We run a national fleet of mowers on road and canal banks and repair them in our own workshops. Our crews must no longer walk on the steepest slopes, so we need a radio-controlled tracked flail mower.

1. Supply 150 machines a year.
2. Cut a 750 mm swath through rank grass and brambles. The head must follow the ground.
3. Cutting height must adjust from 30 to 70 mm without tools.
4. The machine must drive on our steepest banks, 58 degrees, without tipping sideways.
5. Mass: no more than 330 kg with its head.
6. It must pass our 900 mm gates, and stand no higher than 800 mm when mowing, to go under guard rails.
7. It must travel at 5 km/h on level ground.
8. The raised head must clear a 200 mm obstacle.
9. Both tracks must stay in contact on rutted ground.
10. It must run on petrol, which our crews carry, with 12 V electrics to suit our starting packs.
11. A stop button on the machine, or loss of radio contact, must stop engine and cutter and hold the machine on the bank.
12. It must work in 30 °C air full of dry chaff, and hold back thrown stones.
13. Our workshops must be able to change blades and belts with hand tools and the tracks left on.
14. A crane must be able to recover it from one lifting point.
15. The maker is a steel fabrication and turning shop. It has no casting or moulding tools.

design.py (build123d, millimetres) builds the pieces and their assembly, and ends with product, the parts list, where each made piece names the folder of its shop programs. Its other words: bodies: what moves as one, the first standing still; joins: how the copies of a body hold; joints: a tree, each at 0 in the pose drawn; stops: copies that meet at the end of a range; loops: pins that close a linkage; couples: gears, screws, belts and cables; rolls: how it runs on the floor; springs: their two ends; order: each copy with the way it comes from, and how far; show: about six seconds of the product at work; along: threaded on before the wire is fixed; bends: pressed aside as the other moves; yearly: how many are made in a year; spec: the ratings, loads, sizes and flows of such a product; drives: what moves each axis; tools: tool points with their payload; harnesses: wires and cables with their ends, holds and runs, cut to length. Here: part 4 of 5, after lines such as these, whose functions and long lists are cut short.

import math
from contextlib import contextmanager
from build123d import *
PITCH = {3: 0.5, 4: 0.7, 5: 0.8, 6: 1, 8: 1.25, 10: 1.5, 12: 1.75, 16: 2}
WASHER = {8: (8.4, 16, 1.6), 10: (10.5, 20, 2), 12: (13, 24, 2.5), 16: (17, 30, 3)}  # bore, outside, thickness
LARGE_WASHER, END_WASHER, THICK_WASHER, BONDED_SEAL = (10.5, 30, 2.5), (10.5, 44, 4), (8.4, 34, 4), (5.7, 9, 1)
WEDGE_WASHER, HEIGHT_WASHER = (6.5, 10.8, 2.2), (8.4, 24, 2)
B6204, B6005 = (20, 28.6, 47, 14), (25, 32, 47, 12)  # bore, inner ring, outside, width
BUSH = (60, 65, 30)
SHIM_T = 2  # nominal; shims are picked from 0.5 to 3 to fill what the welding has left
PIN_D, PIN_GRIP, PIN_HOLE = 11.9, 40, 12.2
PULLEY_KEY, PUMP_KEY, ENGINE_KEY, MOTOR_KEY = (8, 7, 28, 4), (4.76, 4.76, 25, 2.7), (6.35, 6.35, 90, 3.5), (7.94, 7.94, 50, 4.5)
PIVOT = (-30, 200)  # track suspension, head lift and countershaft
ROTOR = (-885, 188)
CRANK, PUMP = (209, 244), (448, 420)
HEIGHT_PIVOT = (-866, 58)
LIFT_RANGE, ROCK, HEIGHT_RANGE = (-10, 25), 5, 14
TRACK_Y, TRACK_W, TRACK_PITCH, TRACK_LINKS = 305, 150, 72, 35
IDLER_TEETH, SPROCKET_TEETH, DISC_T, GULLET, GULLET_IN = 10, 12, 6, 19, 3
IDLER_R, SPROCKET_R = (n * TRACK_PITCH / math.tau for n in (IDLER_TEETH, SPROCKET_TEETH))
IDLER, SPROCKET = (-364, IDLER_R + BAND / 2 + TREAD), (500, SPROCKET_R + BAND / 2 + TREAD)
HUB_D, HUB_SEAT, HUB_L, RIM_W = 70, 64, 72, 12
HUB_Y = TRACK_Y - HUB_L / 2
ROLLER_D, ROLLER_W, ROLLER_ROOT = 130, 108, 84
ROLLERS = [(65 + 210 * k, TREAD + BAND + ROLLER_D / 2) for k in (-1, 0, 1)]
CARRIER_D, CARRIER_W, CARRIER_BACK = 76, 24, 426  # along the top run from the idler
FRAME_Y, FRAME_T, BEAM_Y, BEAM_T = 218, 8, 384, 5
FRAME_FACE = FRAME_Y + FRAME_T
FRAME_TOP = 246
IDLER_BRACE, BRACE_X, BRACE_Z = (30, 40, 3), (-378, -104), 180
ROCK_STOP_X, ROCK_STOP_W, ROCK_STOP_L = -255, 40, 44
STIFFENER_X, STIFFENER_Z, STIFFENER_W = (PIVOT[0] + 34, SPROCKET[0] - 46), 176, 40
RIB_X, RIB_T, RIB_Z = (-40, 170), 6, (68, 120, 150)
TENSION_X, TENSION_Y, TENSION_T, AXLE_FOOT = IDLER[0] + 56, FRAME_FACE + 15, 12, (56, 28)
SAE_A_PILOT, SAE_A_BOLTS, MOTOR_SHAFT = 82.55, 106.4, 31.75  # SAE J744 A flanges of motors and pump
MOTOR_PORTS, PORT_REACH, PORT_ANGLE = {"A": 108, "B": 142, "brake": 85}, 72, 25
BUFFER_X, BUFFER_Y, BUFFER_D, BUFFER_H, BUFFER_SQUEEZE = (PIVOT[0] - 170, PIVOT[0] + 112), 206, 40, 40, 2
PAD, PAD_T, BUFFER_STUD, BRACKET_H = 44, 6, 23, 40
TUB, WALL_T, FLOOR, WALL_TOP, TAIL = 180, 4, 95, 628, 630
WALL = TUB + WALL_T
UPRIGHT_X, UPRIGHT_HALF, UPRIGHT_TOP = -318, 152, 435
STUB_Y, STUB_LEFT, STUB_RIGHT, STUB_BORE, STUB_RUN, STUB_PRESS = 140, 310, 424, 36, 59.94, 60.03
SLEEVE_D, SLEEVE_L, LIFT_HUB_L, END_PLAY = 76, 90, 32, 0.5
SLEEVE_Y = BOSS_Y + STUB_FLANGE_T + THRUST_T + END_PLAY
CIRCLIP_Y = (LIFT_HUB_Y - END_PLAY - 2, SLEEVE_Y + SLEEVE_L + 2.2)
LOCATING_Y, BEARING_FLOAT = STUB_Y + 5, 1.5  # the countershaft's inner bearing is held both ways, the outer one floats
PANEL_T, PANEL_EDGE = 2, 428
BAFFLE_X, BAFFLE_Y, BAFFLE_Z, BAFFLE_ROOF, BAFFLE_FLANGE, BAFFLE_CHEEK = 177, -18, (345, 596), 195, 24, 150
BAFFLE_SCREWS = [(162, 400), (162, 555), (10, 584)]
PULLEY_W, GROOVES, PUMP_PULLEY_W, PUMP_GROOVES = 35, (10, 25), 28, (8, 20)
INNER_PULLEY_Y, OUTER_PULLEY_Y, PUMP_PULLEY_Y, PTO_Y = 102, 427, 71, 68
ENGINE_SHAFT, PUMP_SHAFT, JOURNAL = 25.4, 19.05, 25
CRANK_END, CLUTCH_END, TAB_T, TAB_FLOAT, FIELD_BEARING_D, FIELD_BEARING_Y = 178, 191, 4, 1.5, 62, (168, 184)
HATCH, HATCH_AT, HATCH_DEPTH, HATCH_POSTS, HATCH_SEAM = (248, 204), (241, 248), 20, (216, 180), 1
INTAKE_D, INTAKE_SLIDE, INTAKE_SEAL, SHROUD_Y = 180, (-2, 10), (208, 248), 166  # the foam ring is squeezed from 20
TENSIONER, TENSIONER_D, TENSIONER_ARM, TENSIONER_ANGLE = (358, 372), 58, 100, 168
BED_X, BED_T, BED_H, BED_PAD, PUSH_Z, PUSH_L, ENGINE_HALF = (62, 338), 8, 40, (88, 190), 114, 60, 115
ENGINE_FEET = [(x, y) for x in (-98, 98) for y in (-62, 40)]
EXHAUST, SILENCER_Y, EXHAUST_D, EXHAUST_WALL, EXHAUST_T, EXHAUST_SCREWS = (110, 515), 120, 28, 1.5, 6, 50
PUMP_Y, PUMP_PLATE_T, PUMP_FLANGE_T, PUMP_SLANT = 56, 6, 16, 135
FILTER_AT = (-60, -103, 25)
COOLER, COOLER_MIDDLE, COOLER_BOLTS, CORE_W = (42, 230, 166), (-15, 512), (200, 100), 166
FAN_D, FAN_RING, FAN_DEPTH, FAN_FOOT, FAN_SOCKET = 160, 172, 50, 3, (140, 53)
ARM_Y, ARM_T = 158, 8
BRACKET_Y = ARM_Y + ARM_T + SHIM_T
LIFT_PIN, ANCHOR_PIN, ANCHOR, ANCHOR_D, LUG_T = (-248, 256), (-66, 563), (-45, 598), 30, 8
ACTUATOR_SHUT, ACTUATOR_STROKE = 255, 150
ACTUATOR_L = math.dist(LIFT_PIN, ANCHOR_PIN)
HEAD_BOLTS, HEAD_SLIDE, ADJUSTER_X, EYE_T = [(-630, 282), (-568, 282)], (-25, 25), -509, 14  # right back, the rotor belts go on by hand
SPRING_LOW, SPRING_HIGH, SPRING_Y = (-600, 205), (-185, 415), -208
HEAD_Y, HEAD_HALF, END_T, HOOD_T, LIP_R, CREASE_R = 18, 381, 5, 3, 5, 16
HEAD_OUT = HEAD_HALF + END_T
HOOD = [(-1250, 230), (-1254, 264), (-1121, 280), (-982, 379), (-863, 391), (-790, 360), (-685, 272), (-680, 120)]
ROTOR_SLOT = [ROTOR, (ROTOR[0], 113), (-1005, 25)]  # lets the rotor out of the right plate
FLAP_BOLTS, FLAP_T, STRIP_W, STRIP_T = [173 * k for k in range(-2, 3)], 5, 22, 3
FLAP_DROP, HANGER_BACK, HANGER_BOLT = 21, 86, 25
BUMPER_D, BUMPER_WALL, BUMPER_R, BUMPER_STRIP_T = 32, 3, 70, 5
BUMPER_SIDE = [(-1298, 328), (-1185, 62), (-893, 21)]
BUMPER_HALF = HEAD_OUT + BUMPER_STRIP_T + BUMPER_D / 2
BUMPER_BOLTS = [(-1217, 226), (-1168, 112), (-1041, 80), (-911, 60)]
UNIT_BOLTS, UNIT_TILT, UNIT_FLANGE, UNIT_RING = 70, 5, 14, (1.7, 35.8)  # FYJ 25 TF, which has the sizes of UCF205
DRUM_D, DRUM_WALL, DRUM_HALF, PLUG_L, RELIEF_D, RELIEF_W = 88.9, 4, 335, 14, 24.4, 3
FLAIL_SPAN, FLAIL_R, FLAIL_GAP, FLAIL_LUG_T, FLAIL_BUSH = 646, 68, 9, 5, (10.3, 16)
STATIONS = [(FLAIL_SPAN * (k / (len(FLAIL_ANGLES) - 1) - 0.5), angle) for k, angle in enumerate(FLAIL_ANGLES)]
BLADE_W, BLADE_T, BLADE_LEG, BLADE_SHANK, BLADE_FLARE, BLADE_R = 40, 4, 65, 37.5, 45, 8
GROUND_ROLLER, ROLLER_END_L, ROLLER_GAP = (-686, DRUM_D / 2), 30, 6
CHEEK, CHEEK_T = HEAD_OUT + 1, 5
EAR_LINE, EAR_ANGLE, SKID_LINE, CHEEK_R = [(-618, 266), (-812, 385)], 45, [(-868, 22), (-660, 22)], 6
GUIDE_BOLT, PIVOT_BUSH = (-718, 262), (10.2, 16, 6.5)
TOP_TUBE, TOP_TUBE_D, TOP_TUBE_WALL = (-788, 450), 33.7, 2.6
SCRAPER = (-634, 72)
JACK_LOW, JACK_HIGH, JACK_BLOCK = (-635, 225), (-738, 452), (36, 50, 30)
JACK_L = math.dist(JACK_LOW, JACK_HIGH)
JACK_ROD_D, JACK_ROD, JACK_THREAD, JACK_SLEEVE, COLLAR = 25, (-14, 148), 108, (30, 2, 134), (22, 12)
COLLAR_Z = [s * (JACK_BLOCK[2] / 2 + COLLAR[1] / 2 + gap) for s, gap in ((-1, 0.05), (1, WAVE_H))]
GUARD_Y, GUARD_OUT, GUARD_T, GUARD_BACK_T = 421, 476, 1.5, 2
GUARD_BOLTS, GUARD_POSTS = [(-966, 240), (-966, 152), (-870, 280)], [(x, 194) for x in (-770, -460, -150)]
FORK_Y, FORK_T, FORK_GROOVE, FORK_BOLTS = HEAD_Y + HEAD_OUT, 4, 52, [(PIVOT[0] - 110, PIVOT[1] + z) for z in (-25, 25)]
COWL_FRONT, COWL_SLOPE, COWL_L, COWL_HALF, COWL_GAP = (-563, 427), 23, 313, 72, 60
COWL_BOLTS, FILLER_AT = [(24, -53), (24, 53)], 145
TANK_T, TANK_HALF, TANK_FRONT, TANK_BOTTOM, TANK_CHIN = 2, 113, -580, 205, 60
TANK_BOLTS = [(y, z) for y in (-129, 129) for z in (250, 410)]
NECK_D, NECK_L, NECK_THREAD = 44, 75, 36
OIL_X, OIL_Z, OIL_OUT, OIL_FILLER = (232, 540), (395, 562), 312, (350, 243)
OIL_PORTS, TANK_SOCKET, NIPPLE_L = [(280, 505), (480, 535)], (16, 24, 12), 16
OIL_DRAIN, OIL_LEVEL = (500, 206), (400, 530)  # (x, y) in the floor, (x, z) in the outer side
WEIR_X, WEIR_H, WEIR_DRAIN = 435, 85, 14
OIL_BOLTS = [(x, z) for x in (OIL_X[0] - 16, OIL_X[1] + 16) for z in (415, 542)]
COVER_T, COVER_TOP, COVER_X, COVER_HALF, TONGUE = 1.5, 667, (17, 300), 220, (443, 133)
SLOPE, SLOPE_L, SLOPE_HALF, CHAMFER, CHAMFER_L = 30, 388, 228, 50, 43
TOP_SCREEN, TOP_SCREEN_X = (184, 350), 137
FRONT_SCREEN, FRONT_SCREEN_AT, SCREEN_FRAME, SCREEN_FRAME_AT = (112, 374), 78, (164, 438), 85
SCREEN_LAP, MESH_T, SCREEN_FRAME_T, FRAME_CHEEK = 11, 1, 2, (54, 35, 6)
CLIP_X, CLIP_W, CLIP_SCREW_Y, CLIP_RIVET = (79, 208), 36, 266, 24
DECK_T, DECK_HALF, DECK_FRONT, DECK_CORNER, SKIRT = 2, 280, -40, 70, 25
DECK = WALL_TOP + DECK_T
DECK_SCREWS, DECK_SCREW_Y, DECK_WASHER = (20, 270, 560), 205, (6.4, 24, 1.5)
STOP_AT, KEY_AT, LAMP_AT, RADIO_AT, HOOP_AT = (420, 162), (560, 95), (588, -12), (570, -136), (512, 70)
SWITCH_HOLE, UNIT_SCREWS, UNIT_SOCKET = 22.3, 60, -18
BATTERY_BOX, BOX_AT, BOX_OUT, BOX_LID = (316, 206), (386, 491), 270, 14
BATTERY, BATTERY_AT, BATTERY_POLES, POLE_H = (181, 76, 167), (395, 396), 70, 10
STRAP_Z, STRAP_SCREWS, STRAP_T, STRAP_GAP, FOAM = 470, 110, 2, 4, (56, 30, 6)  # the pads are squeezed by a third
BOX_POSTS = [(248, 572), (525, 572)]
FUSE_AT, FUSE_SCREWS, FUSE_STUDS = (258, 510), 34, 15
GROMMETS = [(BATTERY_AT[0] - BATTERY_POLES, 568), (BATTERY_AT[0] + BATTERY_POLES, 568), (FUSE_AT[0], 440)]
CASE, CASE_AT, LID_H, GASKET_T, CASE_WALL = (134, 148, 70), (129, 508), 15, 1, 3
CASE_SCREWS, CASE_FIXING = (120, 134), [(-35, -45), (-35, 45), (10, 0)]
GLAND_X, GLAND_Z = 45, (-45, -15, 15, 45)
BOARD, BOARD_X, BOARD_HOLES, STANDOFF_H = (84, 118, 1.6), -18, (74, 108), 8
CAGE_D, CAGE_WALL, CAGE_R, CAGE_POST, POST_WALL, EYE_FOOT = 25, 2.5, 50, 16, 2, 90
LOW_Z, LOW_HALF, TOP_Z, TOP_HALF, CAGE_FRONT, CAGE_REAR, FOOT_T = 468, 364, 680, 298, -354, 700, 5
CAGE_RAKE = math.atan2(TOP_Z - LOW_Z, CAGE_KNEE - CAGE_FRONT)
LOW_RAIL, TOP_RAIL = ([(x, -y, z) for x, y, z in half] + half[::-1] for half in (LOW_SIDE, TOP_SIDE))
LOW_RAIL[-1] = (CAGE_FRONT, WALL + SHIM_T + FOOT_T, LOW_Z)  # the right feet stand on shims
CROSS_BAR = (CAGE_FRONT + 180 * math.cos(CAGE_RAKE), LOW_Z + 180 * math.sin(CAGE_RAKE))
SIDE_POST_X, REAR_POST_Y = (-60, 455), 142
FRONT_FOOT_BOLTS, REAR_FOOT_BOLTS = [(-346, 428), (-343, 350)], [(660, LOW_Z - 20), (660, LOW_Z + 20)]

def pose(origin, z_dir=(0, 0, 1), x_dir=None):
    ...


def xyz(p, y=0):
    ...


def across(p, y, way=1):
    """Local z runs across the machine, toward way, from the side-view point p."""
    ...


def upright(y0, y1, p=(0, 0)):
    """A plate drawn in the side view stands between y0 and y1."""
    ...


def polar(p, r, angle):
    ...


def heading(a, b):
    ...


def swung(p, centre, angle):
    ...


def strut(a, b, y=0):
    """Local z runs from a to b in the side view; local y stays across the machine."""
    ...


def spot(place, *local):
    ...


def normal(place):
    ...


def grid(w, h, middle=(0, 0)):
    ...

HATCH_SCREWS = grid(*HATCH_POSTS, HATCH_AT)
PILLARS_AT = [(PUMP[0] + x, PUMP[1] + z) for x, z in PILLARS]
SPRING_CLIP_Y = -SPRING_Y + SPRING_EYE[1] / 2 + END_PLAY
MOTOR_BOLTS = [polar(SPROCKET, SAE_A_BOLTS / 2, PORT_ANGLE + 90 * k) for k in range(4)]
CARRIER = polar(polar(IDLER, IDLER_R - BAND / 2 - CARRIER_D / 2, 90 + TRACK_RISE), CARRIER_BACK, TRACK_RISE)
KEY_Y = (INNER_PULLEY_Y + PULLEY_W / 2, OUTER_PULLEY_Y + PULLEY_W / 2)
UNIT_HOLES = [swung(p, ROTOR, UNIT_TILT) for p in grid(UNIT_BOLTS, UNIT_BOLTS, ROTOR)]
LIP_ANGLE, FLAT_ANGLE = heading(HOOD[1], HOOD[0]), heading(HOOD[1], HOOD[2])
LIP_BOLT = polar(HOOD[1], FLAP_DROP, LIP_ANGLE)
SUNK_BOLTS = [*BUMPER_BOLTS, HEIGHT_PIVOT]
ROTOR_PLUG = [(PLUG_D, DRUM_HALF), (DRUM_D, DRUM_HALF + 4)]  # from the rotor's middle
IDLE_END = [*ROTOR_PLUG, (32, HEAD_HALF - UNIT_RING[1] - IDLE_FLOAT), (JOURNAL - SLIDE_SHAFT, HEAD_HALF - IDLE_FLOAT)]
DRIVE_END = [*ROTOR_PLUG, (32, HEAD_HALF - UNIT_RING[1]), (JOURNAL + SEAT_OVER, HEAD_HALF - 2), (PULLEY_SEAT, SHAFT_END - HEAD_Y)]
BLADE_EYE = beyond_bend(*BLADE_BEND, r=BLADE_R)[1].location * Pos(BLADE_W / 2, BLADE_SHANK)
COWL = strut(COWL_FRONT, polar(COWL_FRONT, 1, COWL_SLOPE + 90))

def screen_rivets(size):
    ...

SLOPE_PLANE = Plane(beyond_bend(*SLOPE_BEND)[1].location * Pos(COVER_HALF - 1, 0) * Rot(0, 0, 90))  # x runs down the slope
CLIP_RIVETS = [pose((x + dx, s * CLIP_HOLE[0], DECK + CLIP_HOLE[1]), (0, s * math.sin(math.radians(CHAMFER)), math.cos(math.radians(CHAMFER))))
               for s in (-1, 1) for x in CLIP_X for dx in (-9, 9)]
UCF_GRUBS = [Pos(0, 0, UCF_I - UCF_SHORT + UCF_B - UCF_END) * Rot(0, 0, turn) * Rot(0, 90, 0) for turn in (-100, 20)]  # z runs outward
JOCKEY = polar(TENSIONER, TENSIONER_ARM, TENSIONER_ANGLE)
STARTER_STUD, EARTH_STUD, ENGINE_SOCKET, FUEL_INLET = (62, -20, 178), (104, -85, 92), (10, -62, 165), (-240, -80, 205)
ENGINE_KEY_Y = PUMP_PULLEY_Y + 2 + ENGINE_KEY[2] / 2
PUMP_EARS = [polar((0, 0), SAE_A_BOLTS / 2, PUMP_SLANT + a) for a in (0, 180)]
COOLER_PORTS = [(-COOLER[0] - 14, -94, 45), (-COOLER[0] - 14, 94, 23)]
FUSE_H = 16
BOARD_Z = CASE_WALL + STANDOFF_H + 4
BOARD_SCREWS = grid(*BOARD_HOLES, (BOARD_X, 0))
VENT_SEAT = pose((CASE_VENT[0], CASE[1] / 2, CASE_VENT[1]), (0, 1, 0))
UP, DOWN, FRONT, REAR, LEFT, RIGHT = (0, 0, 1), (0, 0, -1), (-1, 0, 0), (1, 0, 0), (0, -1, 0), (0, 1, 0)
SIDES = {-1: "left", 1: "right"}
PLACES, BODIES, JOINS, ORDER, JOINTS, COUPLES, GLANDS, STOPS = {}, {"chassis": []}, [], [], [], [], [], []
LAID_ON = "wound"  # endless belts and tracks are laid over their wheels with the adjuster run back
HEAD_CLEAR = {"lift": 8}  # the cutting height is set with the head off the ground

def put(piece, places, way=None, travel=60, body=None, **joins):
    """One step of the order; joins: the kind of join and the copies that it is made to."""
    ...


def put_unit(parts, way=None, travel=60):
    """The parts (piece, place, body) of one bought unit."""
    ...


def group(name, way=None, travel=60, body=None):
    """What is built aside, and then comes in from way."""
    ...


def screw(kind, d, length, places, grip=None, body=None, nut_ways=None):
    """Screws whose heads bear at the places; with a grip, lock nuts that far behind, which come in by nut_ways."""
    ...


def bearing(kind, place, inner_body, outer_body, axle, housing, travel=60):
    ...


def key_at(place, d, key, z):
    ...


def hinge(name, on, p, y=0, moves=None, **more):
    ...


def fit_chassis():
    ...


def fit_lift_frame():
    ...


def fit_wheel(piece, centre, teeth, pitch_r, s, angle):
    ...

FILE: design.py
def fit_track_unit(s):
    side, out, inward = SIDES[s], (0, s, 0), (0, -s, 0)
    frame, idler, sprocket = (f"{side} {n}" for n in ("frame", "idler", "sprocket"))
    hinge(f"{side} suspension", "chassis", PIVOT, s * (SLEEVE_Y + SLEEVE_L / 2), frame, range=(-ROCK, ROCK),
          holds_by=[f"Rubber buffer-{s + 5}", f"Buffer pad-{s + 3}"])
    wheels = {}
    hinge(sprocket, frame, SPROCKET, s * TRACK_Y)
    hinge(idler, frame, IDLER, s * TRACK_Y)
    with group(f"{side} track unit", out, 360, frame):
        base = put("Track plate", upright(s * FRAME_Y, s * FRAME_FACE))
        sleeve = put("Track sleeve", across(PIVOT, s * SLEEVE_Y, s), out, weld=base)
        put("Track rib", [pose((x - s * RIB_T / 2, s * FRAME_FACE, 0), (s, 0, 0), out) for x in RIB_X], out, 100, weld=base)
        put("Track stiffener", pose((0, s * FRAME_FACE, STIFFENER_Z + (1 - s) * RIB_T / 2), (0, 0, s), REAR), out, weld=base)
        brace = put("Idler brace", pose((BRACE_X[0], s * (FRAME_Y - IDLER_BRACE[0] / 2), BRACE_Z), REAR, RIGHT), inward, weld=base)
        for k in SIDES:
            seat = pose((ROCK_STOP_X, s * FRAME_Y, BRACE_Z + k * IDLER_BRACE[1] / 2), (0, 0, k), (-s * k, 0, 0))
            stop = put("Suspension stop", seat, normal(seat), weld=base + brace)
            STOPS.append({"joint": f"{side} suspension", "at": k * ROCK, "between": [*stop, f"{side.title()} wall-1"]})
        put("Tension lug", pose((TENSION_X - TENSION_T / 2, s * FRAME_FACE, IDLER[1]), REAR, out), out, weld=base)
        put("Buffer pad", [pose((x, s * (WALL + 3), FRAME_TOP), UP, (s, 0, 0)) for x in BUFFER_X], UP, weld=base)
        for way, y in ((-s, SLEEVE_Y + 1 + BUSH[2]), (s, SLEEVE_Y + SLEEVE_L - 1 - BUSH[2])):
            put("Plain bush", across(PIVOT, s * y, way), (0, way, 0), press=sleeve)
        for k, p in enumerate(ROLLERS, 1):
            body = f"{side} roller {k}"
            hinge(body, frame, p, s * TRACK_Y)
            with group(body, out, 200):
                roller = wheels[body] = put("Track roller", across(p, s * TRACK_Y - ROLLER_W / 2), body=body)
                axle = put("Roller axle", across(p, s * FRAME_FACE, s), out, 160)
                for way in (-1, 1):
                    end = across(p, s * TRACK_Y + way * ROLLER_W / 2, way)
                    bearing("Wheel bearing", end * Pos(0, 0, -B6204[3]), frame, body, axle, roller)
                    put("Roller spacer", end, normal(end))
        carrier = f"{side} carrier"
        hinge(carrier, frame, CARRIER, s * TRACK_Y)
        with group(carrier, out, 200):
            middle = across(CARRIER, s * TRACK_Y, s)
            roller = wheels[carrier] = put("Carrier roller", middle * Pos(0, 0, -CARRIER_W / 2), body=carrier)
            rings = bearing("Wheel bearing", middle * Pos(0, 0, -B6204[3] / 2), frame, carrier, [], roller)
            put("Carrier axle", across(CARRIER, s * FRAME_FACE, s), inward, press=rings)
            put("Large washer", middle * Pos(0, 0, B6204[3] / 2), out)
            screw("Bolt", 10, 20, [middle * Pos(0, 0, B6204[3] / 2 + LARGE_WASHER[2])])
        screw("Bolt", 10, 25, [across(p, s * FRAME_Y, -s) for p in (*ROLLERS, CARRIER)])
        with group(idler, out, 200):
            hub, wheels[idler] = fit_wheel("Idler", IDLER, IDLER_TEETH, IDLER_R, s, 18)
            rings = bearing("Wheel bearing", across(IDLER, s * (HUB_Y + B6204[3]), -s), frame, idler, [], hub)
            put("Idler spacer", across(IDLER, s * (HUB_Y + B6204[3]), s), out, 80)
            rings += bearing("Wheel bearing", across(IDLER, s * (HUB_Y + HUB_L - B6204[3]), s), frame, idler, [], hub)
            put("Idler axle", across(IDLER, s * FRAME_FACE, s), inward, 100, press=rings)
            end = across(IDLER, s * (HUB_Y + HUB_L), s)
            put("Large washer", end, out)
            screw("Bolt", 10, 25, [end * Pos(0, 0, LARGE_WASHER[2])])
        foot = across(IDLER, s * FRAME_Y, -s)
        put("Washer M16", foot, inward)
        screw("Bolt", 16, 30, [foot * Pos(0, 0, WASHER[16][2])])
        pusher = pose((IDLER[0] + AXLE_FOOT[0] / 2 + 60, s * TENSION_Y, IDLER[1]), REAR, UP)
        put("Nut M12", pose((TENSION_X + TENSION_T / 2, s * TENSION_Y, IDLER[1]), REAR, UP), UP, 150)
        put("Bolt M12x60", pusher, REAR, 61)
        flange = across(SPROCKET, s * FRAME_Y, s)
        put_unit([("Track motor", motor_place(s), frame), ("Track motor shaft", flange, sprocket)], inward, 160)
        screw("Bolt", 12, 25, [across(p, s * FRAME_FACE, s) for p in MOTOR_BOLTS])
        put("Motor key", key_at(flange, MOTOR_SHAFT, MOTOR_KEY, TRACK_Y - FRAME_Y), REAR, 100, sprocket)
        with group(sprocket, out, 150, sprocket):
            _, driver = fit_wheel("Sprocket", SPROCKET, SPROCKET_TEETH, SPROCKET_R, s, -90)
        end = across(SPROCKET, s * (HUB_Y + HUB_L), s)
        put("End washer", end, out, body=sprocket)
        screw("Bolt", 10, 25, [end * Pos(0, 0, END_WASHER[2])], body=sprocket)
        track = put("Rubber track", across((0, 0), s * TRACK_Y, -1), LAID_ON)
        put("Side beam", upright(s * BEAM_Y, s * (BEAM_Y + BEAM_T)), out)
        screw("Button screw", 10, 25, [across(p, s * (BEAM_Y + BEAM_T), s) for p in ROLLERS])
    put("Thrust ring", across(PIVOT, s * (SLEEVE_Y + SLEEVE_L + 0.2), s), out, 150)
    put("Circlip", across(PIVOT, s * CIRCLIP_Y[1], s), out, 150, snap=[f"{side.title()} stub-1"])
    COUPLES.extend({"follows": joint, "drive": sprocket, "between": wheel + driver, "belt": track[0]} for joint, wheel in wheels.items())


def fit_pulley(p, y, way, body):
    """A twin pulley whose free face looks toward way, keyed to its journal and backed by an end screw."""
    end = across(p, y + way * PULLEY_W / 2, way)
    name = put("Twin pulley", end * Pos(0, 0, -PULLEY_W), normal(end), 40, body)
    put("Thick washer", end, normal(end), 20, body)
    screw("Bolt", 8, 20, [end * Pos(0, 0, THICK_WASHER[2])], body=body)
    return name


def belt_plane(y):
    return across((0, 0), y, -1)


def fit_power_unit():
    centre = across(PIVOT, 0)
    counter = put("Countershaft", centre, RIGHT, 360, "countershaft")
    for way, y, key_y in zip((-1, 1), (LOCATING_Y, STUB_RIGHT), KEY_Y):
        end = across(PIVOT, y, way)
        bearing("Shaft bearing", end * Pos(0, 0, -B6005[3]), "countershaft", "chassis", counter, [])
        if way < 0:
            put("Bore circlip", end, LEFT, snap=["Right stub-1"])
        put("Pulley spacer" if way < 0 else "Pulley shim", end, normal(end), 50, "countershaft")
        put("Pulley key", key_at(centre, JOURNAL, PULLEY_KEY, key_y), REAR, 30, "countershaft")
    fit_pulley(PIVOT, KEY_Y[0], -1, "countershaft")

    put("Nut M10", [pose((BED_X[0], y, PUSH_Z), FRONT, RIGHT) for _, y in ENGINE_FEET[:2]], FRONT)
    put(f"Bolt M10x{PUSH_L}", [pose((CRANK[0] - ENGINE_HALF - PUSH_L, y, PUSH_Z), FRONT, RIGHT) for _, y in ENGINE_FEET[:2]], FRONT, PUSH_L + 1)
    at, crank = Pos(xyz(CRANK)), across(CRANK, 0)
    with group("engine", UP, 560):
        put_unit([(n, at, None) for n in ("Engine", "Engine shroud", "Air cleaner", "Silencer")] + [("Crankshaft", crank, "crankshaft")])
        put("Intake seal", across(CRANK, -SHROUD_Y, -1), LEFT, glue=["Engine shroud-1"])
        put("Engine key", key_at(crank, ENGINE_SHAFT, ENGINE_KEY, ENGINE_KEY_Y), REAR, 160, "crankshaft")
        put("Engine pulley", across(CRANK, PUMP_PULLEY_Y), RIGHT, 120, "crankshaft")
    feet = [pose((CRANK[0] + x, y, FLOOR - PAD_T), DOWN) for x, y in ENGINE_FEET]
    put("Large washer", feet, DOWN, 30)
    screw("Bolt", 10, 30, [p * Pos(0, 0, LARGE_WASHER[2]) for p in feet])
    put("Exhaust gasket", across(EXHAUST, SILENCER_Y), RIGHT, 100)
    outlet = across(EXHAUST, SILENCER_Y + GASKET_T)
    with group("tail pipe", RIGHT, 200):
        put("Tail pipe", outlet * Pos(0, 0, EXHAUST_T), RIGHT, weld=put("Exhaust flange", outlet))
    seats = [outlet * Pos(s * EXHAUST_SCREWS / 2, 0, EXHAUST_T) for s in SIDES]
    put("Wedge washer", seats, RIGHT)  # too hot for a locking patch
    put("Cap screw M6x16", [p * Pos(0, 0, WEDGE_WASHER[2]) for p in seats], RIGHT, 17)
    put("Heat baffle", pose((BAFFLE_X, 0, 0), REAR, RIGHT), UP, 300)
    screw("Cap screw", 5, 16, [across(p, WALL) for p in BAFFLE_SCREWS], WALL_T + COVER_T)
    arm = across(TENSIONER, 0) * Rot(0, 0, -TENSIONER_ANGLE)
    put_unit([("Belt tensioner", arm, None), ("Tensioner pulley", across(JOCKEY, PUMP_PULLEY_Y), "jockey")], [(-32, 0, 0), (0, 0, 330)])
    put("Washer M10", across(TENSIONER, WALL), RIGHT)
    screw("Bolt", 10, 20, [across(TENSIONER, WALL + WASHER[10][2])])

    at, axis = Pos(xyz(PUMP)), across(PUMP, 0)
    with group("pump", [(8, -2, 0), (0, 0, 350)]):
        put_unit([("Tandem pump", at, None), ("Pump shaft", axis, "pump shaft")])
        put("Pump plate", PUMP_PLATE, RIGHT)
        screw("Bolt", 10, 20, [at * across(p, PUMP_Y + PUMP_PLATE_T) for p in PUMP_EARS])
        put("Pump key", key_at(axis, PUMP_SHAFT, PUMP_KEY, PUMP_PULLEY_Y + PUMP_PULLEY_W / 2), REAR, 130, "pump shaft")
        put("Pump pulley", across(PUMP, PUMP_PULLEY_Y), RIGHT, body="pump shaft")
        end = across(PUMP, PUMP_PULLEY_Y + PUMP_PULLEY_W)
        put("Pump washer", end, RIGHT, body="pump shaft")
        screw("Cap screw", 5, 12, [end * Pos(0, 0, 1.5)], body="pump shaft")
    screw("Bolt", 10, 25, [across(p, PUMP_Y, -1) for p in PILLARS_AT])
    for z in PUMP_GROOVES:
        put("Pump belt", belt_plane(PUMP_PULLEY_Y + z), LAID_ON)
    put("Oil filter", at * pose(FILTER_AT, FRONT), [(-40, 0, 0), (0, 0, 250)])

    put_unit([("Clutch field", crank, None), ("Clutch rotor", crank, "crankshaft")], RIGHT, 100)
    put("End washer", across(CRANK, CLUTCH_END), RIGHT, body="crankshaft")
    screw("Bolt", 10, 35, [across(CRANK, CLUTCH_END + END_WASHER[2])], body="crankshaft")
    for z in GROOVES:
        put("Clutch belt", belt_plane(INNER_PULLEY_Y + z), LAID_ON)
    hinge("jockey", "chassis", JOCKEY, PUMP_PULLEY_Y + PUMP_PULLEY_W / 2)
    hinge("countershaft", "chassis", PIVOT, TRACK_Y)
    hinge("crankshaft", "chassis", CRANK, PTO_Y)
    hinge("pump shaft", "chassis", PUMP, PUMP_Y)


def fit_hatches():
    """They go on and come off with the tracks in place; the key reaches the lower screws through the track plate's windows."""
    for s, piece in zip(SIDES, ("Intake cover", "Clutch guard")):
        upper = pose(xyz(HATCH_AT, s * (WALL + HATCH_DEPTH)), (0, s, 0), (-s, 0, 0))
        put(piece, upper * Rot(0, 0, 180), DOWN, HATCH_AT[1] - FLOOR)
        put(piece, upper, [(0, s * (HATCH_DEPTH + 1), 0), (560, 0, 0)])
        screw("Button screw", 8, 12, [across(p, s * (WALL + HATCH_DEPTH + COVER_T), s) for p in HATCH_SCREWS])


def fit_pin(p, y, body):
    head = across(p, y + PIN_GRIP / 2)
    put("Clevis pin", head, RIGHT, 50, body)
    put("Pin clip", head * Pos(0, 0, -PIN_GRIP - 1.3), REAR, 20, body)


def fit_actuator():
    with group("anchor", UP, 100):
        put("Anchor lug", upright(-LUG_T / 2, LUG_T / 2), LEFT, 200, weld=put("Anchor bar", across(ANCHOR, -TUB)))
    put("Large shim", upright(TUB - SHIM_T, TUB, ANCHOR), UP)
    for s in SIDES:
        screw("Bolt", 12, 25, [across(ANCHOR, s * WALL, s)])
    put_unit([("Lift actuator", ACTUATOR, "actuator"), ("Actuator rod", ACTUATOR * Pos(0, 0, ACTUATOR_L), "actuator rod")],
             [(-35, 0, 22), (0, 0, 400)])
    fit_pin(ANCHOR_PIN, 0, "actuator")
    fit_pin(LIFT_PIN, 0, "actuator rod")
    hinge("actuator", "chassis", ANCHOR_PIN)
    shut = ACTUATOR_SHUT - ACTUATOR_L
    JOINTS.append({"name": "actuator rod", "type": "slide", "on": "actuator", "moves": "actuator rod", "at": xyz(ANCHOR_PIN),
                   "axis": normal(ACTUATOR), "range": (shut, shut + ACTUATOR_STROKE)})


def fit_tanks():
    back = pose((UPRIGHT_X - TANK_T, 0, 0), REAR, RIGHT)
    roof, up = COWL * Pos(0, 0, -COWL_GAP), normal(COWL)
    with group("fuel tank", FRONT, 400):
        rear = put("Fuel tank back", back)
        put("Fuel pickup", Pos(), FRONT, weld=rear)
        shell = put("Fuel tank shell", across((0, 0), 0, -1), FRONT, 100, weld=rear)
        for s in SIDES:
            put("Fuel tank side", upright(s * TANK_HALF, s * (TANK_HALF + TANK_T)), (0, s, 0), weld=shell + rear)
        put("Filler neck", roof * Pos(FILLER_AT, 0), up, weld=shell)
        put("Cowl post", [roof * Pos(p) for p in COWL_BOLTS], up, weld=shell)
    screw("Bolt", 8, 20, [back * Pos(p) * Rot(180, 0, 0) for p in TANK_BOLTS], TANK_T + WALL_T)

    with group("oil tank", RIGHT, 200):
        rear = put("Oil tank back", upright(WALL, WALL + TANK_T))
        put("Tank socket", [across(p, WALL, -1) for p in OIL_PORTS], LEFT, weld=rear)
        for piece in ("Suction pipe", "Return pipe"):
            put(piece, Pos(), RIGHT, weld=rear)
        weir = put("Oil weir", pose((WEIR_X, 0, 0), REAR, RIGHT), RIGHT, weld=rear)
        shell = put("Oil tank shell", pose((0, 0, 0), REAR, RIGHT), RIGHT, 140, weld=rear + weir)
        for x, way in ((OIL_X[0] - TANK_T, FRONT), (OIL_X[1], REAR)):
            put("Oil tank end", pose((x, 0, 0), REAR, RIGHT), way, weld=shell + rear)
        put("Filler neck", Pos(*OIL_FILLER, OIL_Z[1]), UP, weld=shell)
        seats = {"Drain plug": pose((*OIL_DRAIN, OIL_Z[0]), DOWN), "Sight glass": across(OIL_LEVEL, OIL_OUT)}
        for seat in seats.values():
            put("Tank socket", seat, normal(seat), weld=shell)
        put("Hose nipple", [across(p, WALL - TANK_SOCKET[2], -1) for p in OIL_PORTS], LEFT)
        for piece, seat in seats.items():
            put(piece, seat * Pos(0, 0, TANK_SOCKET[2]), normal(seat))
    screw("Bolt", 8, 20, [across(p, WALL + TANK_T) for p in OIL_BOLTS], TANK_T + WALL_T)
    put("Oil cooler", COOLER_AT, UP, 200)
    put_unit([(n, FAN, None) for n in ("Cooler fan", "Fan screen")], REAR)
    screw("Button screw", 6, 16, [FAN * Pos(*p, FAN_FOOT) for p in grid(*COOLER_BOLTS)])


def fit_electrics():
    put("Grommet", [across(p, -TUB, -1) for p in GROMMETS], LEFT, 20, snap=["Left wall-1"])
    put("Main fuse", FUSE, LEFT, 100)
    screw("Cap screw", 5, 16, [FUSE * Pos(s * FUSE_SCREWS / 2, 0, 4) for s in SIDES], 4 + WALL_T)
    put("Foam pad", pose((BATTERY_AT[0], -WALL - FOAM[1], BATTERY_STOP_Z), DOWN, REAR), DOWN, glue=["Battery stop-1"])
    put("Battery", Pos(xyz(BATTERY_AT, BATTERY_Y)), LEFT, 150)
    strap = across((BATTERY_AT[0], STRAP_Z), -WALL, -1)
    with group("battery strap", LEFT, 150):
        band = put("Battery strap", strap)
        ends = [pose((s * (BATTERY[0] / 2 + STRAP_GAP), 0, BATTERY[1] / 2), (-s, 0, 0), UP) for s in SIDES]
        backs = [pose((s * BATTERY[0] / 4, 0, BATTERY[1] + STRAP_GAP), DOWN, REAR) for s in SIDES]
        put("Foam pad", [strap * p for p in ends], UP, glue=band)
        put("Foam pad", [strap * p for p in backs], RIGHT, 100, glue=band)
    screw("Cap screw", 5, 16, [strap * Pos(s * STRAP_SCREWS, 0, STRAP_T) for s in SIDES], STRAP_T + WALL_T)
    with group("controller", LEFT, 150):
        put("Control case", CONTROL)
        put("Case vent", CONTROL * VENT_SEAT, UP)
        for piece, z in zip(("Cable gland", "Small cable gland", "Large cable gland", "Cable gland"), GLAND_Z):
            GLANDS.extend(put(piece, CONTROL * Pos(GLAND_X, z) * Rot(180, 0, 0), RIGHT))
    put("Bonded seal", [CONTROL * Pos(*p, CASE_WALL) for p in CASE_FIXING], LEFT, 80)
    screw("Cap screw", 5, 16, [CONTROL * Pos(*p, CASE_WALL + BONDED_SEAL[2]) for p in CASE_FIXING], BONDED_SEAL[2] + CASE_WALL + WALL_T)
    put("Controller board", CONTROL * Pos(BOARD_X, 0, BOARD_Z), LEFT, 100)
    screw("Cap screw", 3, 8, [CONTROL * Pos(*p, BOARD_Z + BOARD[2]) for p in BOARD_SCREWS])


def fit_switch(p, body, moving, moving_body, contact):
    at = Pos(*p, DECK)
    with group(body, UP):
        put_unit([(body, at, None), (moving, at, moving_body)])
    put("Switch nut", at * Pos(0, 0, -DECK_T - 6), DOWN)
    put(contact, at, DOWN, clamp=[f"{body}-1"])


def fit_deck():
    with group("deck", UP, 100):
        deck = put("Deck", Pos(0, 0, WALL_TOP))
        put("Key guard", Pos(*HOOP_AT, DECK), UP, weld=deck)
        put("Clinch nut", [pose((x, s * CLIP_SCREW_Y, WALL_TOP), DOWN) for x in CLIP_X for s in SIDES], DOWN, press=deck)
        fit_switch(STOP_AT, "Stop switch", "Stop button", "stop button", "Contact block")
        fit_switch(KEY_AT, "Key switch", "Ignition key", "key", "Key contact")
        put("Radio receiver", Pos(*RADIO_AT, DECK), UP)
        put_unit([(n, Pos(*LAMP_AT, DECK), None) for n in ("Lamp base", "Lamp lens")], UP)
        screw("Cap screw", 5, 12, [pose((x, y + s * UNIT_SCREWS / 2, WALL_TOP), DOWN) for x, y in (RADIO_AT, LAMP_AT) for s in (-1, 1)])
    seats = [Pos(x, s * DECK_SCREW_Y, DECK) for x in DECK_SCREWS for s in SIDES]
    put("Deck washer", seats[-2:], UP)
    screw("Button screw", 6, 12, seats[:-2] + [p * Pos(0, 0, DECK_WASHER[2]) for p in seats[-2:]])
    put("Breather cap", Pos(*OIL_FILLER, OIL_Z[1] + NECK_L), UP)
    JOINTS.append({"name": "stop button", "type": "slide", "on": "chassis", "moves": "stop button", "at": (*STOP_AT, DECK), "axis": DOWN,
                   "range": (0, 5)})
    JOINTS.append({"name": "key", "type": "hinge", "on": "chassis", "moves": "key", "at": (*KEY_AT, DECK), "axis": UP, "range": (-90, 0)})


def fit_rotor():
    middle = across(ROTOR, HEAD_Y)
    tube = put("Rotor tube", middle * Pos(0, 0, -DRUM_HALF))
    ends = [put(piece, across(ROTOR, HEAD_Y, s), (0, s, 0), weld=tube) for s, piece in ((-1, "Rotor idle end"), (1, "Rotor drive end"))]
    stations = [middle * Pos(0, 0, z) * Rot(0, 0, angle) for z, angle in STATIONS]
    for at in stations:
        put("Flail lug", [at * Pos(0, 0, z) for z in (FLAIL_GAP / 2, -FLAIL_GAP / 2 - FLAIL_LUG_T)], tuple(Plane(at).x_dir), weld=tube)
    for s, end in zip(SIDES, ends):
        put("Balance weight", [across(ROTOR, HEAD_Y + s * ROTOR_PLUG[1][1], s) * Rot(0, 0, a) for a in (0, 180)], (0, s, 0), weld=end)
    for k, at in enumerate(stations, 1):  # on the coated rotor
        pivot = at * Pos(FLAIL_R, 0)
        x, y, z = spot(pivot)
        with group(f"flail {k}", tuple(Plane(at).x_dir), 120):
            put("Flail bush", pivot * Pos(0, 0, -FLAIL_GAP / 2))
            for s, side in SIDES.items():
                put("Blade", pivot * pose((0, 0, 0.1 * s), (0, 0, s), (0, s, 0)) * BLADE_EYE.inverse(), (0, s, 0), 20, f"{side} blade {k}")
                hinge(f"{side} blade {k}", "rotor", (x, z), y + s * BLADE_T / 2, slack=True)
        screw("Bolt", 10, 35, [pivot * Pos(0, 0, FLAIL_GAP / 2 + FLAIL_LUG_T)], FLAIL_GAP + 2 * FLAIL_LUG_T)
    # The drive end's bearing locates the rotor. The idle one slides to its end plate, and its grub screws are locked after its bolts.
    for s, steps in zip(SIDES, (IDLE_END, DRIVE_END)):
        seat = across(ROTOR, HEAD_Y + s * HEAD_HALF, -s) * Rot(0, 0, s * UNIT_TILT)
        grubs = [("Flange unit grub screw", seat * side * Pos(0, 0, steps[3][0] / 2), "rotor") for side in UCF_GRUBS]
        *_, inner = put_unit([("Flange unit housing", seat, "head"), ("Flange unit outer ring", seat, "head"), *grubs,
                              ("Flange unit inner ring", seat, "rotor")], (0, s, 0), 120)
    JOINS.append([inner, *ends[1], "press"])


def fit_roller_frame():
    top = pose(xyz(TOP_TUBE, HEAD_Y), RIGHT, xyz(polar((0, 0), 1, heading(*EAR_LINE) - 90)))
    tube = put("Top tube", top)
    for s in SIDES:
        y = HEAD_Y + s * (JACK_BLOCK[1] / 2 + 0.7)
        put("Jack head lug", upright(y, y + s * CHEEK_T), (0, s, 0), 350, weld=tube)
    cheeks = [put(f"{name.title()} cheek", upright(HEAD_Y + s * CHEEK, HEAD_Y + s * (CHEEK + CHEEK_T)), (0, s, 0), 120, weld=tube)[0]
              for s, name in SIDES.items()]
    put("Scraper", pose(xyz(SCRAPER, HEAD_Y), REAR, RIGHT), REAR, weld=cheeks)
    with group("ground roller", DOWN, 120):
        drum = put("Roller tube", across(GROUND_ROLLER, HEAD_Y - CHEEK + ROLLER_GAP + ROLLER_END_L - 8), body="ground roller")
        faces = [across(GROUND_ROLLER, HEAD_Y + s * (CHEEK - ROLLER_GAP), s) for s in SIDES]
        ends = [put("Roller end", face * Pos(0, 0, -ROLLER_END_L), normal(face), body="ground roller", weld=drum) for face in faces]
        for face, end in zip(faces, ends):
            put("Roller pin", face, normal(face), press=bearing("Wheel bearing", face * Pos(0, 0, -B6204[3]), "roller frame", "ground roller", [],
                                                                end))
    for s in SIDES:
        screw("Bolt", 10, 25, [across(GROUND_ROLLER, HEAD_Y + s * (CHEEK + CHEEK_T), s)])


def fit_jack():
    top, up, rear = JACK * Pos(0, 0, JACK_L), normal(JACK), tuple(Plane(JACK).x_dir)
    down = tuple(-v for v in up)
    with group("height jack", rear, 200, "jack head"):
        head = put("Jack block", top)
        put("Jack sleeve", top * Pos(0, 0, -JACK_BLOCK[2] / 2 - JACK_SLEEVE[2]), down, weld=head)
        friction = put("Wave washer", top * Pos(0, 0, JACK_BLOCK[2] / 2), up)
        collars = [put("Jack collar", top * Pos(0, 0, z - COLLAR[1] / 2), way, 150, "height crank") for z, way in zip(COLLAR_Z, (down, up))]
        crank = put("Height crank", top, up, 200, "height crank")
        for z, collar in zip(COLLAR_Z, collars):
            put("Spring pin", top * pose((-10, 0, z), REAR), rear, 40, "height crank", press=crank + collar)
        nut = put("Jack rod", JACK, down, body="jack rod")
    fit_pin(JACK_LOW, HEAD_Y - END_PLAY, "head")
    for s in SIDES:
        seat = across(JACK_HIGH, HEAD_Y + s * JACK_BLOCK[1] / 2, s)
        put("Pivot bush", seat, normal(seat), 20, "jack head")
        screw("Bolt", 10, 20, [seat * Pos(0, 0, PIVOT_BUSH[2])], body="jack head")
    hinge("jack head", "roller frame", JACK_HIGH, HEAD_Y)
    stroke = JACK_L - math.dist(JACK_LOW, swung(JACK_HIGH, HEIGHT_PIVOT, -HEIGHT_RANGE))
    JOINTS.append({"name": "jack rod", "type": "slide", "on": "jack head", "moves": "jack rod", "at": spot(top), "axis": up, "range": (0, stroke),
                   "after": HEAD_CLEAR})
    JOINTS.append({"name": "height crank", "type": "hinge", "on": "jack head", "moves": "height crank", "at": spot(top), "axis": up,
                   "range": (-360 * stroke / PITCH[12], 0),
                   "after": HEAD_CLEAR, "holds_by": friction + collars[1]})
    COUPLES.append({"follows": "jack rod", "drive": "height crank", "ratio": -PITCH[12] / 360, "between": nut + crank})


def fit_flap(piece, at):
    """A rubber flap and its strip; at: the middle of the bolt row, z out of the face that carries it."""
    put(piece, at, normal(at), 20)
    put("Flap strip", at * Pos(0, 0, FLAP_T), normal(at), 20)
    screw("Button screw", 8, 25, [at * Pos(y, 0, FLAP_T + STRIP_T) for y in FLAP_BOLTS], FLAP_T + STRIP_T + HOOD_T)

def fit_head():
    hinge("rotor", "head", ROTOR, HEAD_Y)
    hinge("cutting height", "head", HEIGHT_PIVOT, HEAD_Y, "roller frame", range=(0, HEIGHT_RANGE), after=HEAD_CLEAR)
    hinge("ground roller", "roller frame", GROUND_ROLLER, HEAD_Y)
    section = across((0, 0), HEAD_Y, -1)
    eyes = [across(HEAD_BOLTS[1], s * (BRACKET_Y + ARM_T + EYE_T / 2), s) for s in SIDES]
    for side, eye in zip(SIDES.values(), eyes):
        _, y, z = spot(eye)
        with group(f"{side} adjuster", FRONT, 250, "head"):
            put("Eye bolt", eye)
            put("Nut M12", pose((ADJUSTER_X - PAD_T / 2, y, z), FRONT, UP), REAR, 70)
        put("Nut M12", pose((ADJUSTER_X + PAD_T / 2, y, z), REAR, UP), REAR, 55, "head")
    with group("flail head", FRONT, 300, "head"):
        hood = put("Hood", section)
        for s, name in SIDES.items():
            end = put(f"{name.title()} end plate", upright(HEAD_Y + s * HEAD_HALF, HEAD_Y + s * HEAD_OUT), (0, s, 0), weld=hood)
            put("Head bracket", upright(s * BRACKET_Y, s * (BRACKET_Y + ARM_T)), UP, 200, weld=hood)
            put("Jack foot lug", upright(*[HEAD_Y + s * (PIN_GRIP / 2 - END_PLAY - t) for t in (0, PAD_T)]), REAR, 150, weld=hood)
        put("Guard spacer", [across(p, HEAD_Y + HEAD_OUT) for p in GUARD_BOLTS], RIGHT, weld=end)
        with group("rotor", [tuple(Vector(xyz(b)) - Vector(xyz(a))) for a, b in zip(ROTOR_SLOT, ROTOR_SLOT[1:])] + [(0, 0, -170)], body="rotor"):
            fit_rotor()
        put("Slot cover", upright(HEAD_Y + HEAD_OUT, HEAD_Y + HEAD_OUT + PANEL_T), RIGHT)
        for s, points, cover in ((-1, UNIT_HOLES, 0), (1, UNIT_HOLES[1::2], 0), (1, UNIT_HOLES[::2], PANEL_T)):
            screw("Button screw", 10, 35, [across(p, HEAD_Y + s * (HEAD_OUT + cover), s) for p in points], cover + END_T + UNIT_FLANGE,
                  nut_ways=[[(ROTOR[0] + 78 - p[0], 0, 0), (0, 0, -260)] for p in points])
        hanger = section * Pos(HOOD[1]) * Rot(0, 0, FLAT_ANGLE) * Pos(HANGER_BACK, -HOOD_T)
        with group("inner flap", DOWN, 300):
            put("Flap hanger", hanger)
            fit_flap("Rubber flap", hanger * pose((0, -FLAP_DROP - 10, 0), FRONT, UP))
        screw("Button screw", 8, 20, [hanger * pose((HANGER_BOLT, HOOD_T, z), (0, 1, 0)) for z in FLAP_BOLTS], 2 * HOOD_T)
        fit_flap("Front flap", section * Pos(LIP_BOLT) * Rot(0, 0, LIP_ANGLE + 90) * pose((0, 0, 0), FRONT, UP))
        with group("bumper", FRONT, 450):
            tube = put("Bumper", Pos(0, HEAD_Y))
            for s in SIDES:
                put("Bumper strip", upright(HEAD_Y + s * HEAD_OUT, HEAD_Y + s * (HEAD_OUT + BUMPER_STRIP_T)), (0, -s, 0), weld=tube)
            for s in SIDES:
                mouth = strut(BUMPER_SIDE[2], BUMPER_SIDE[1], HEAD_Y + s * BUMPER_HALF) * Rot(180, 0, 0)
                put("Tube plug", mouth, normal(mouth), press=tube)
        with group("roller frame", REAR, 400, "roller frame"):
            fit_roller_frame()
        for s in SIDES:
            out, inward, strip = (0, s, 0), (0, -s, 0), HEAD_Y + s * (HEAD_OUT + BUMPER_STRIP_T)
            put("Sunk screw M8x25", [across(p, HEAD_Y + s * HEAD_HALF, -s) for p in SUNK_BOLTS], inward, 25)
            put("Washer M8", [across(p, strip, s) for p in BUMPER_BOLTS], out, 15)
            put("Lock nut M8", [across(p, strip + s * WASHER[8][2], s) for p in BUMPER_BOLTS], out, 15)
            pivot, guide = (across(p, HEAD_Y + s * HEAD_OUT, s) for p in (HEIGHT_PIVOT, GUIDE_BOLT))
            put("Height bush", pivot, out)
            put("Height washer", pivot * Pos(0, 0, PIVOT_BUSH[2]), out)
            put("Lock nut M8", pivot * Pos(0, 0, PIVOT_BUSH[2] + HEIGHT_WASHER[2]), out)
            put("Pivot bush", guide, out)
            put("Large washer", guide * Pos(0, 0, PIVOT_BUSH[2]), out)
            stack = PIVOT_BUSH[2] + LARGE_WASHER[2]
            screw("Bolt", 10, 30, [guide * Pos(0, 0, stack)], END_T + stack, nut_ways=[[(-50, 0, -60), (0, 0, -250)]])
        fit_jack()
    for s, eye in zip(SIDES, eyes):
        seat, washer_t = across(HEAD_BOLTS[0], s * (BRACKET_Y + ARM_T), s), WASHER[12][2]
        put("Large shim", [upright(s * (BRACKET_Y - SHIM_T), s * BRACKET_Y, p) for p in HEAD_BOLTS], UP, 100, "head")
        put("Washer M12", [across(p, s * ARM_Y, -s) for p in HEAD_BOLTS], [(0, -s * 5, 0), (0, 0, 200)], body="head")
        put("Washer M12", seat, normal(seat), 20, "head")
        grip = 2 * ARM_T + SHIM_T + washer_t
        screw("Bolt", 12, 40, [seat * Pos(0, 0, washer_t)], grip + washer_t, "head")
        screw("Bolt", 12, 55, [eye * Pos(0, 0, EYE_T / 2)], grip + EYE_T, "head")


def fit_rotor_drive():
    with group("guard fork", [(-90, 0, 0), (0, 100, 0)], body="head"):
        fork = put("Guard fork", upright(FORK_Y - FORK_T, FORK_Y))
        put("Guard spacer", [across(p, FORK_Y) for p in FORK_BOLTS], RIGHT, weld=fork)
    with group("guard back", RIGHT, 100, "head"):
        back = put("Guard back", upright(GUARD_Y, GUARD_Y + GUARD_BACK_T))
        put("Guard post", [across(p, GUARD_Y + GUARD_BACK_T) for p in GUARD_POSTS], RIGHT, weld=back)
    screw("Button screw", 8, 16, [across(p, GUARD_Y + GUARD_BACK_T) for p in GUARD_BOLTS + FORK_BOLTS], body="head")
    put("Rotor spacer", across(ROTOR, HEAD_Y + HEAD_HALF - UNIT_RING[0]), RIGHT, 100, "rotor")
    put("Pulley key", key_at(across(ROTOR, 0), JOURNAL, PULLEY_KEY, KEY_Y[1]), REAR, 30, "rotor")
    pulleys = fit_pulley(PIVOT, KEY_Y[1], 1, "countershaft") + fit_pulley(ROTOR, KEY_Y[1], 1, "rotor")
    for z in GROOVES:
        put("Rotor belt", belt_plane(OUTER_PULLEY_Y + z), LAID_ON, body="head")
    put("Belt guard", across((0, 0), GUARD_OUT - GUARD_T), RIGHT, 100, "head")
    screw("Button screw", 8, 16, [across(p, GUARD_OUT) for p in GUARD_POSTS], body="head")
    COUPLES.extend([{"follows": "countershaft", "drive": "rotor", "between": pulleys, "belt": "Rotor belt-1"},
                    {"follows": "crankshaft", "drive": "countershaft", "between": ["Clutch rotor-1", "Twin pulley-1"], "belt": "Clutch belt-1"},
                    {"follows": "pump shaft", "drive": "crankshaft", "between": ["Pump pulley-1", "Engine pulley-1"], "belt": "Pump belt-1"},
                    {"follows": "jockey", "drive": "crankshaft", "between": ["Tensioner pulley-1", "Engine pulley-1"], "belt": "Pump belt-1"}])


def fit_covers():
    """They go on and come off with the cage in place."""
    through_cage = [(0, -55, 0), (0, 0, 60), (0, -150, 0)]
    lid = CONTROL * Pos(0, 0, CASE[2] + GASKET_T + LID_H)
    put("Lid gasket", CONTROL * Pos(0, 0, CASE[2]), through_cage)
    put("Control lid", lid * Rot(180, 0, 0), through_cage)
    screw("Cap screw", 4, 20, [lid * Pos(*p, -4) for p in grid(*CASE_SCREWS)])
    put("Battery cover", upright(-BOX_OUT, COVER_T - BOX_OUT), [(0, -30, 0), (-110, 0, 0), (0, -38, 0), (0, 0, 400)])
    screw("Button screw", 8, 16, [across(p, -BOX_OUT, -1) for p in BOX_POSTS])
    at = Pos(0, 0, COVER_TOP - COVER_T)
    front = at * SLOPE_PLANE.location * Pos(FRONT_SCREEN_AT, 0, COVER_T)
    with group("engine cover", [(0, 0, 25), xyz(polar((0, 0), 165, SLOPE)), (0, 0, 300)]):
        put("Engine cover", at)
        put("Top screen", at * Pos(TOP_SCREEN_X, 0, -MESH_T), DOWN, 250)
        put("Short rivet", [at * Pos(TOP_SCREEN_X + x, y, COVER_T) for x, y in screen_rivets(TOP_SCREEN)], UP)
        put("Front screen", front, normal(front))
        put("Screen frame", front * Pos(0, 0, MESH_T), normal(front))
        put("Long rivet", [front * Pos(*p, MESH_T + SCREEN_FRAME_T) for p in screen_rivets(FRONT_SCREEN)], normal(front))
        for s, rivets in ((-1, CLIP_RIVETS[:4]), (1, CLIP_RIVETS[4:])):
            put("Cover clip", [pose((x, 0, DECK), UP, (s, 0, 0)) for x in CLIP_X], UP)
            put("Short rivet", [p * Pos(0, 0, MESH_T) for p in rivets], normal(rivets[0]))
    screw("Button screw", 6, 12, [Pos(x, s * CLIP_SCREW_Y, DECK + MESH_T) for x in CLIP_X for s in SIDES])
    put("Tank cowl", COWL, normal(COWL), 100)
    screw("Bolt", 8, 16, [COWL * Pos(*p, COVER_T) for p in COWL_BOLTS])
    put("Fuel cap", COWL * Pos(FILLER_AT, 0, NECK_L - COWL_GAP), normal(COWL))


def fit_cage():
    with group("cage", UP, 400):
        low = put("Lower rail", Pos())
        for s, piece, (x, y, z) in zip(SIDES, ("Left front foot", "Front foot"), (LOW_RAIL[0], LOW_RAIL[-1])):
            collar = put("Rail collar", across((x, z), y, s), (0, -s, 0))
            put(piece, upright(y - s * FOOT_T, y), FRONT, weld=low + collar)
            put("Rear foot", upright(y - s * FOOT_T, y), FRONT, weld=low)
        posts = put("Rear post", [pose((CAGE_REAR, s * REAR_POST_Y, LOW_Z), RIGHT, UP) for s in SIDES], UP, weld=low)
        posts += put("Side post", [pose((x, s * LOW_HALF, LOW_Z), REAR, (0, s * (TOP_HALF - LOW_HALF), TOP_Z - LOW_Z))
                                   for x in SIDE_POST_X for s in SIDES], UP, weld=low)
        with group("top rail", UP, 250):
            top = put("Top rail", Pos(), weld=low + posts)
            rake = (math.cos(CAGE_RAKE), 0, math.sin(CAGE_RAKE))
            bar = put("Cross bar", pose(xyz(CROSS_BAR, -TOP_HALF), rake, RIGHT), tuple(-v for v in rake), 220, weld=top)
            put("Lifting eye", pose((CROSS_BAR[0] - FOOT_T / 2, 0, CROSS_BAR[1] + CAGE_D / 2), REAR, RIGHT), UP, 100, weld=bar)
    for p in REAR_FOOT_BOLTS + FRONT_FOOT_BOLTS[::-1]:
        put("Small shim", upright(WALL, WALL + SHIM_T, p), UP, 170)
    for s, face, rear, front in ((-1, WALL + FOOT_T, 20, ("Sunk screw", 8, 16)), (1, WALL + SHIM_T + FOOT_T, 25, ("Button screw", 8, 20))):
        screw("Button screw", 8, rear, [across(p, s * face, s) for p in REAR_FOOT_BOLTS], face - TUB)
        # Short screws with a locking patch and plain nuts leave the lift arms 5 mm
        screw(*front, [across(p, s * face, s) for p in FRONT_FOOT_BOLTS])
        put("Nut M8", [across(p, s * TUB, -s) for p in FRONT_FOOT_BOLTS], [(0, -s * 11, 0), (-60, 0, 0), (0, 0, 400)])


def fit_spring():
    """Slipped on with the head raised, where it pulls 50 N"""
    put("Relief spring", strut(SPRING_LOW, SPRING_HIGH, SPRING_Y), LEFT, 14)
    for p, body in ((SPRING_LOW, "head"), (SPRING_HIGH, "chassis")):
        put("Pin clip", pose(xyz(p, -SPRING_CLIP_Y), LEFT, UP), UP, 20, body)


def motor_place(s):
    return pose(xyz(SPROCKET, s * FRAME_Y), (0, s, 0), xyz(polar((0, 0), 1, PORT_ANGLE)))


BUFFER_TOP = FRAME_TOP + FRAME_T + BUFFER_H - BUFFER_SQUEEZE
BATTERY_STOP_Z = BATTERY_AT[1] + BATTERY[2] - POLE_H + STRAP_GAP
PUMP_PLATE = upright(PUMP_Y, PUMP_Y + PUMP_PLATE_T, PUMP)
COOLER_AT, FAN = Pos(TAIL - 2 * PANEL_T, *COOLER_MIDDLE), pose((TAIL - PANEL_T, *COOLER_MIDDLE), REAR, RIGHT)
ACTUATOR, JACK = strut(ANCHOR_PIN, LIFT_PIN), strut(JACK_LOW, JACK_HIGH, HEAD_Y)
CONTROL, FUSE, BATTERY_Y = across(CASE_AT, -WALL, -1), across(FUSE_AT, -WALL, -1), -WALL - BATTERY[1] / 2

fit_chassis()
fit_lift_frame()
fit_power_unit()
fit_electrics()
fit_actuator()
fit_tanks()
fit_track_unit(-1)
fit_track_unit(1)
fit_deck()
fit_head()
fit_rotor_drive()
fit_cage()
fit_hatches()
fit_covers()
fit_spring()


# ---- Wiring and hoses
# BAT: 12 V from the battery and the engine's 20 A coil; the starter takes it directly, the board through the 30 A main fuse.
# IGN (F3, 3 A) comes through the key and feeds the 5 V logic, the receiver and the lamp (Q4), by the deck loom.
# SAFE is IGN after the stop button (NC) and the receiver's contact. It stops the machine by two channels, and the processor compares them:
# SPARK is SAFE through Q7, and feeds ignition and starter relay (Q3), so that the engine stops whatever K1 does.
# LIFT (F1, 15 A) comes through stop relay K2, which SAFE holds, and feeds a 50 A transistor bridge (Q9 to Q12) that ramps, reverses and brakes
# the lift actuator. Without SAFE the processor also brakes the bridge, so either one stops the lift; it reads LIFT and won't start on a welded K2.
# RUN (F2, 20 A) comes through stop relay K1, which SAFE holds, and feeds by the machine loom, with the amps at 14.4 V:
# MOW (F4, 7.5 A) the clutch (Q2, 5 A); DRIVE (F5, 5 A) both pump servos (1.2 A each) and the brake valve (Q6, 1 A);
# COOL (F6, 7.5 A) the cooler's fan (Q5, 4.8 A).
# Without RUN the clutch brakes the rotor, the pumps spring to neutral and the valve drains the track brakes, as it does with the sticks at rest.
# Engine oil level, engine speed and hydraulic oil temperature come in on the machine loom.
# CAN is one line of twisted pair: receiver, board, left servo, right servo, with 120 ohms in the units at its two ends.

DECK_PINS = ["KEY", "IGN", "STOP", "IGN", "IGN", "CAN_H", "CAN_L", "IGN", "STOP", "SAFE", "LAMP", "GND"]
MACHINE_PINS = ["DRIVE", "CAN_H", "CAN_L", "SPARK", "START", "BRAKE", "TACH", "GND", "GND",
                "DRIVE", "DRIVE", "FAN", "COOL", "OIL", "TEMP", "MOW", "CLUTCH", "GND"]
# For each of those pins: where it goes, and its amps
DECK_ENDS = [("key.1", 1.6), ("stop.1", 0.7), ("radio.5", 0.7), ("lamp.1", 0.5), ("radio.1", 0.2), ("radio.3", 0.1), ("radio.4", 0.1),
             ("key.2", 1.6), ("stop.2", 0.7), ("radio.6", 0.7), ("lamp.2", 0.5), ("radio.2", 0.2)]
MACHINE_ENDS = [("valve.1", 1), ("left.3", 0.1), ("left.4", 0.1), ("engine.1", 0.7), ("engine.2", 0.2), ("valve.2", 1), ("engine.4", 0.1),
                ("left.2", 1.2), ("right.2", 1.2), ("left.1", 1.2), ("right.1", 1.2), ("fan.2", 4.8), ("fan.1", 4.8), ("engine.3", 0.1),
                ("valve.3", 0.1), ("clutch.1", 5), ("clutch.2", 5), ("valve.4", 0.1)]
COLOURS = {"KEY": "red", "IGN": "orange", "STOP": "violet", "SAFE": "pink", "SPARK": "pink", "DRIVE": "red", "MOW": "silicone red",
           "COOL": "silicone orange", "GND": "black", "CAN_H": "yellow", "CAN_L": "green", "LAMP": "blue", "CLUTCH": "silicone blue",
           "FAN": "silicone black", "BRAKE": "violet", "START": "white", "TACH": "grey", "OIL": "brown", "TEMP": "blue"}


def end_on(copy, by, at, out, **more):
    return {"on": copy, "by": by, "at": at, "out": out, **more}


def on_engine(p):
    return spot(Pos(xyz(CRANK)), *p)


def on_pump(p):
    return spot(Pos(xyz(PUMP)), *p)


def socket(ref):
    return {"board": "Controller board-1", "ref": ref}


# Each bundle is potted in glue-lined shrink sleeve where its gland grips it; the sleeve is left out
def gland(k):
    return {"by": GLANDS[k - 1], "at": spot(CONTROL, GLAND_X, GLAND_Z[k - 1], -7), "along": RIGHT}


def ties(name, copy, points, along):
    return {f"{name} {k}": {"tie": copy, "at": p, "along": along} for k, p in enumerate(points, 1)}


def braided(*runs):
    return [{"via": via, "cover": "braid"} for via in runs]


def loom(source, nets, ends):
    """The single wires from the pins of source."""
    return [[net, f"{source}.{k}", to, f"{0.75 if amps > 2 else 0.5} mm2 {COLOURS[net]}", amps]
            for k, (net, (to, amps)) in enumerate(zip(nets, ends), 1) if not net.startswith("CAN")]


def can_pair(a, a_high, b, b_high):
    """CAN_L lies on the pin after CAN_H at both ends."""
    return {"kind": "2x0.35 twisted pair", "d": 3.4, "from": a, "to": b,
            "cores": [[net, str(a_high + k), str(b_high + k), COLOURS[net], 0.1] for k, net in enumerate(("CAN_H", "CAN_L"))]}


def lead(name, after, a, way, b, net, wire, amps):
    return {"name": name, "after": after, "ends": {"a": a, "b": b}, "runs": [["a", *way, "b"]], "wires": [[net, "a.1", "b.1", wire, amps]]}


def hose(name, after, a, way, b, kind, d, **cover):
    ends = {k: end_on(copy, "fitting", at, out) for k, (copy, at, out) in (("a", a), ("b", b))}
    return {"name": name, "after": after, "ends": ends, "runs": [{"via": ["a", *way, "b"], **cover}],
            "cables": [{"kind": f"black {kind}", "colour": "black", "d": d, "from": "a", "to": "b"}]}


def pole(s, out):
    return end_on("Battery-1", "ring M6", (BATTERY_AT[0] + s * BATTERY_POLES, BATTERY_Y, BATTERY_AT[1] + BATTERY[2]), out, row=UP)


def fuse_stud(s):
    return end_on("Main fuse-1", "ring M5", spot(FUSE, 0, s * FUSE_STUDS, FUSE_H), (0, 0, s), row=LEFT)


def earth(out):
    return end_on("Engine-1", "ring M6", on_engine(EARTH_STUD), out, row=UP)


def motor_port(s, line):
    return f"Track motor-{(s + 3) // 2}", spot(motor_place(s), PORT_REACH, 0, MOTOR_PORTS[line] - FRAME_Y), tuple(Plane(motor_place(s)).x_dir)


def tank_port(k):
    return f"Hose nipple-{k + 1}", xyz(OIL_PORTS[k], WALL - TANK_SOCKET[2] - NIPPLE_L), LEFT


def cooler_port(k):
    return "Oil cooler-1", spot(COOLER_AT, *COOLER_PORTS[k]), FRONT


WIRED, PIPED = "Cap screw M3x8-4", "Circlip-4"
HARNESSES = [
    lead("Starter lead", WIRED, pole(-1, RIGHT), [265, xyz(GROMMETS[0], -TUB), (325, -120, 520)],
         end_on("Engine-1", "ring M6", on_engine(STARTER_STUD), LEFT, row=UP), "B+", "10 mm2 red", 20),
    lead("Earth lead", WIRED, pole(1, RIGHT), [360, xyz(GROMMETS[1], -TUB), (440, -158, 540), (350, -158, 400)], earth(LEFT), "GND", "10 mm2 black",
         20),
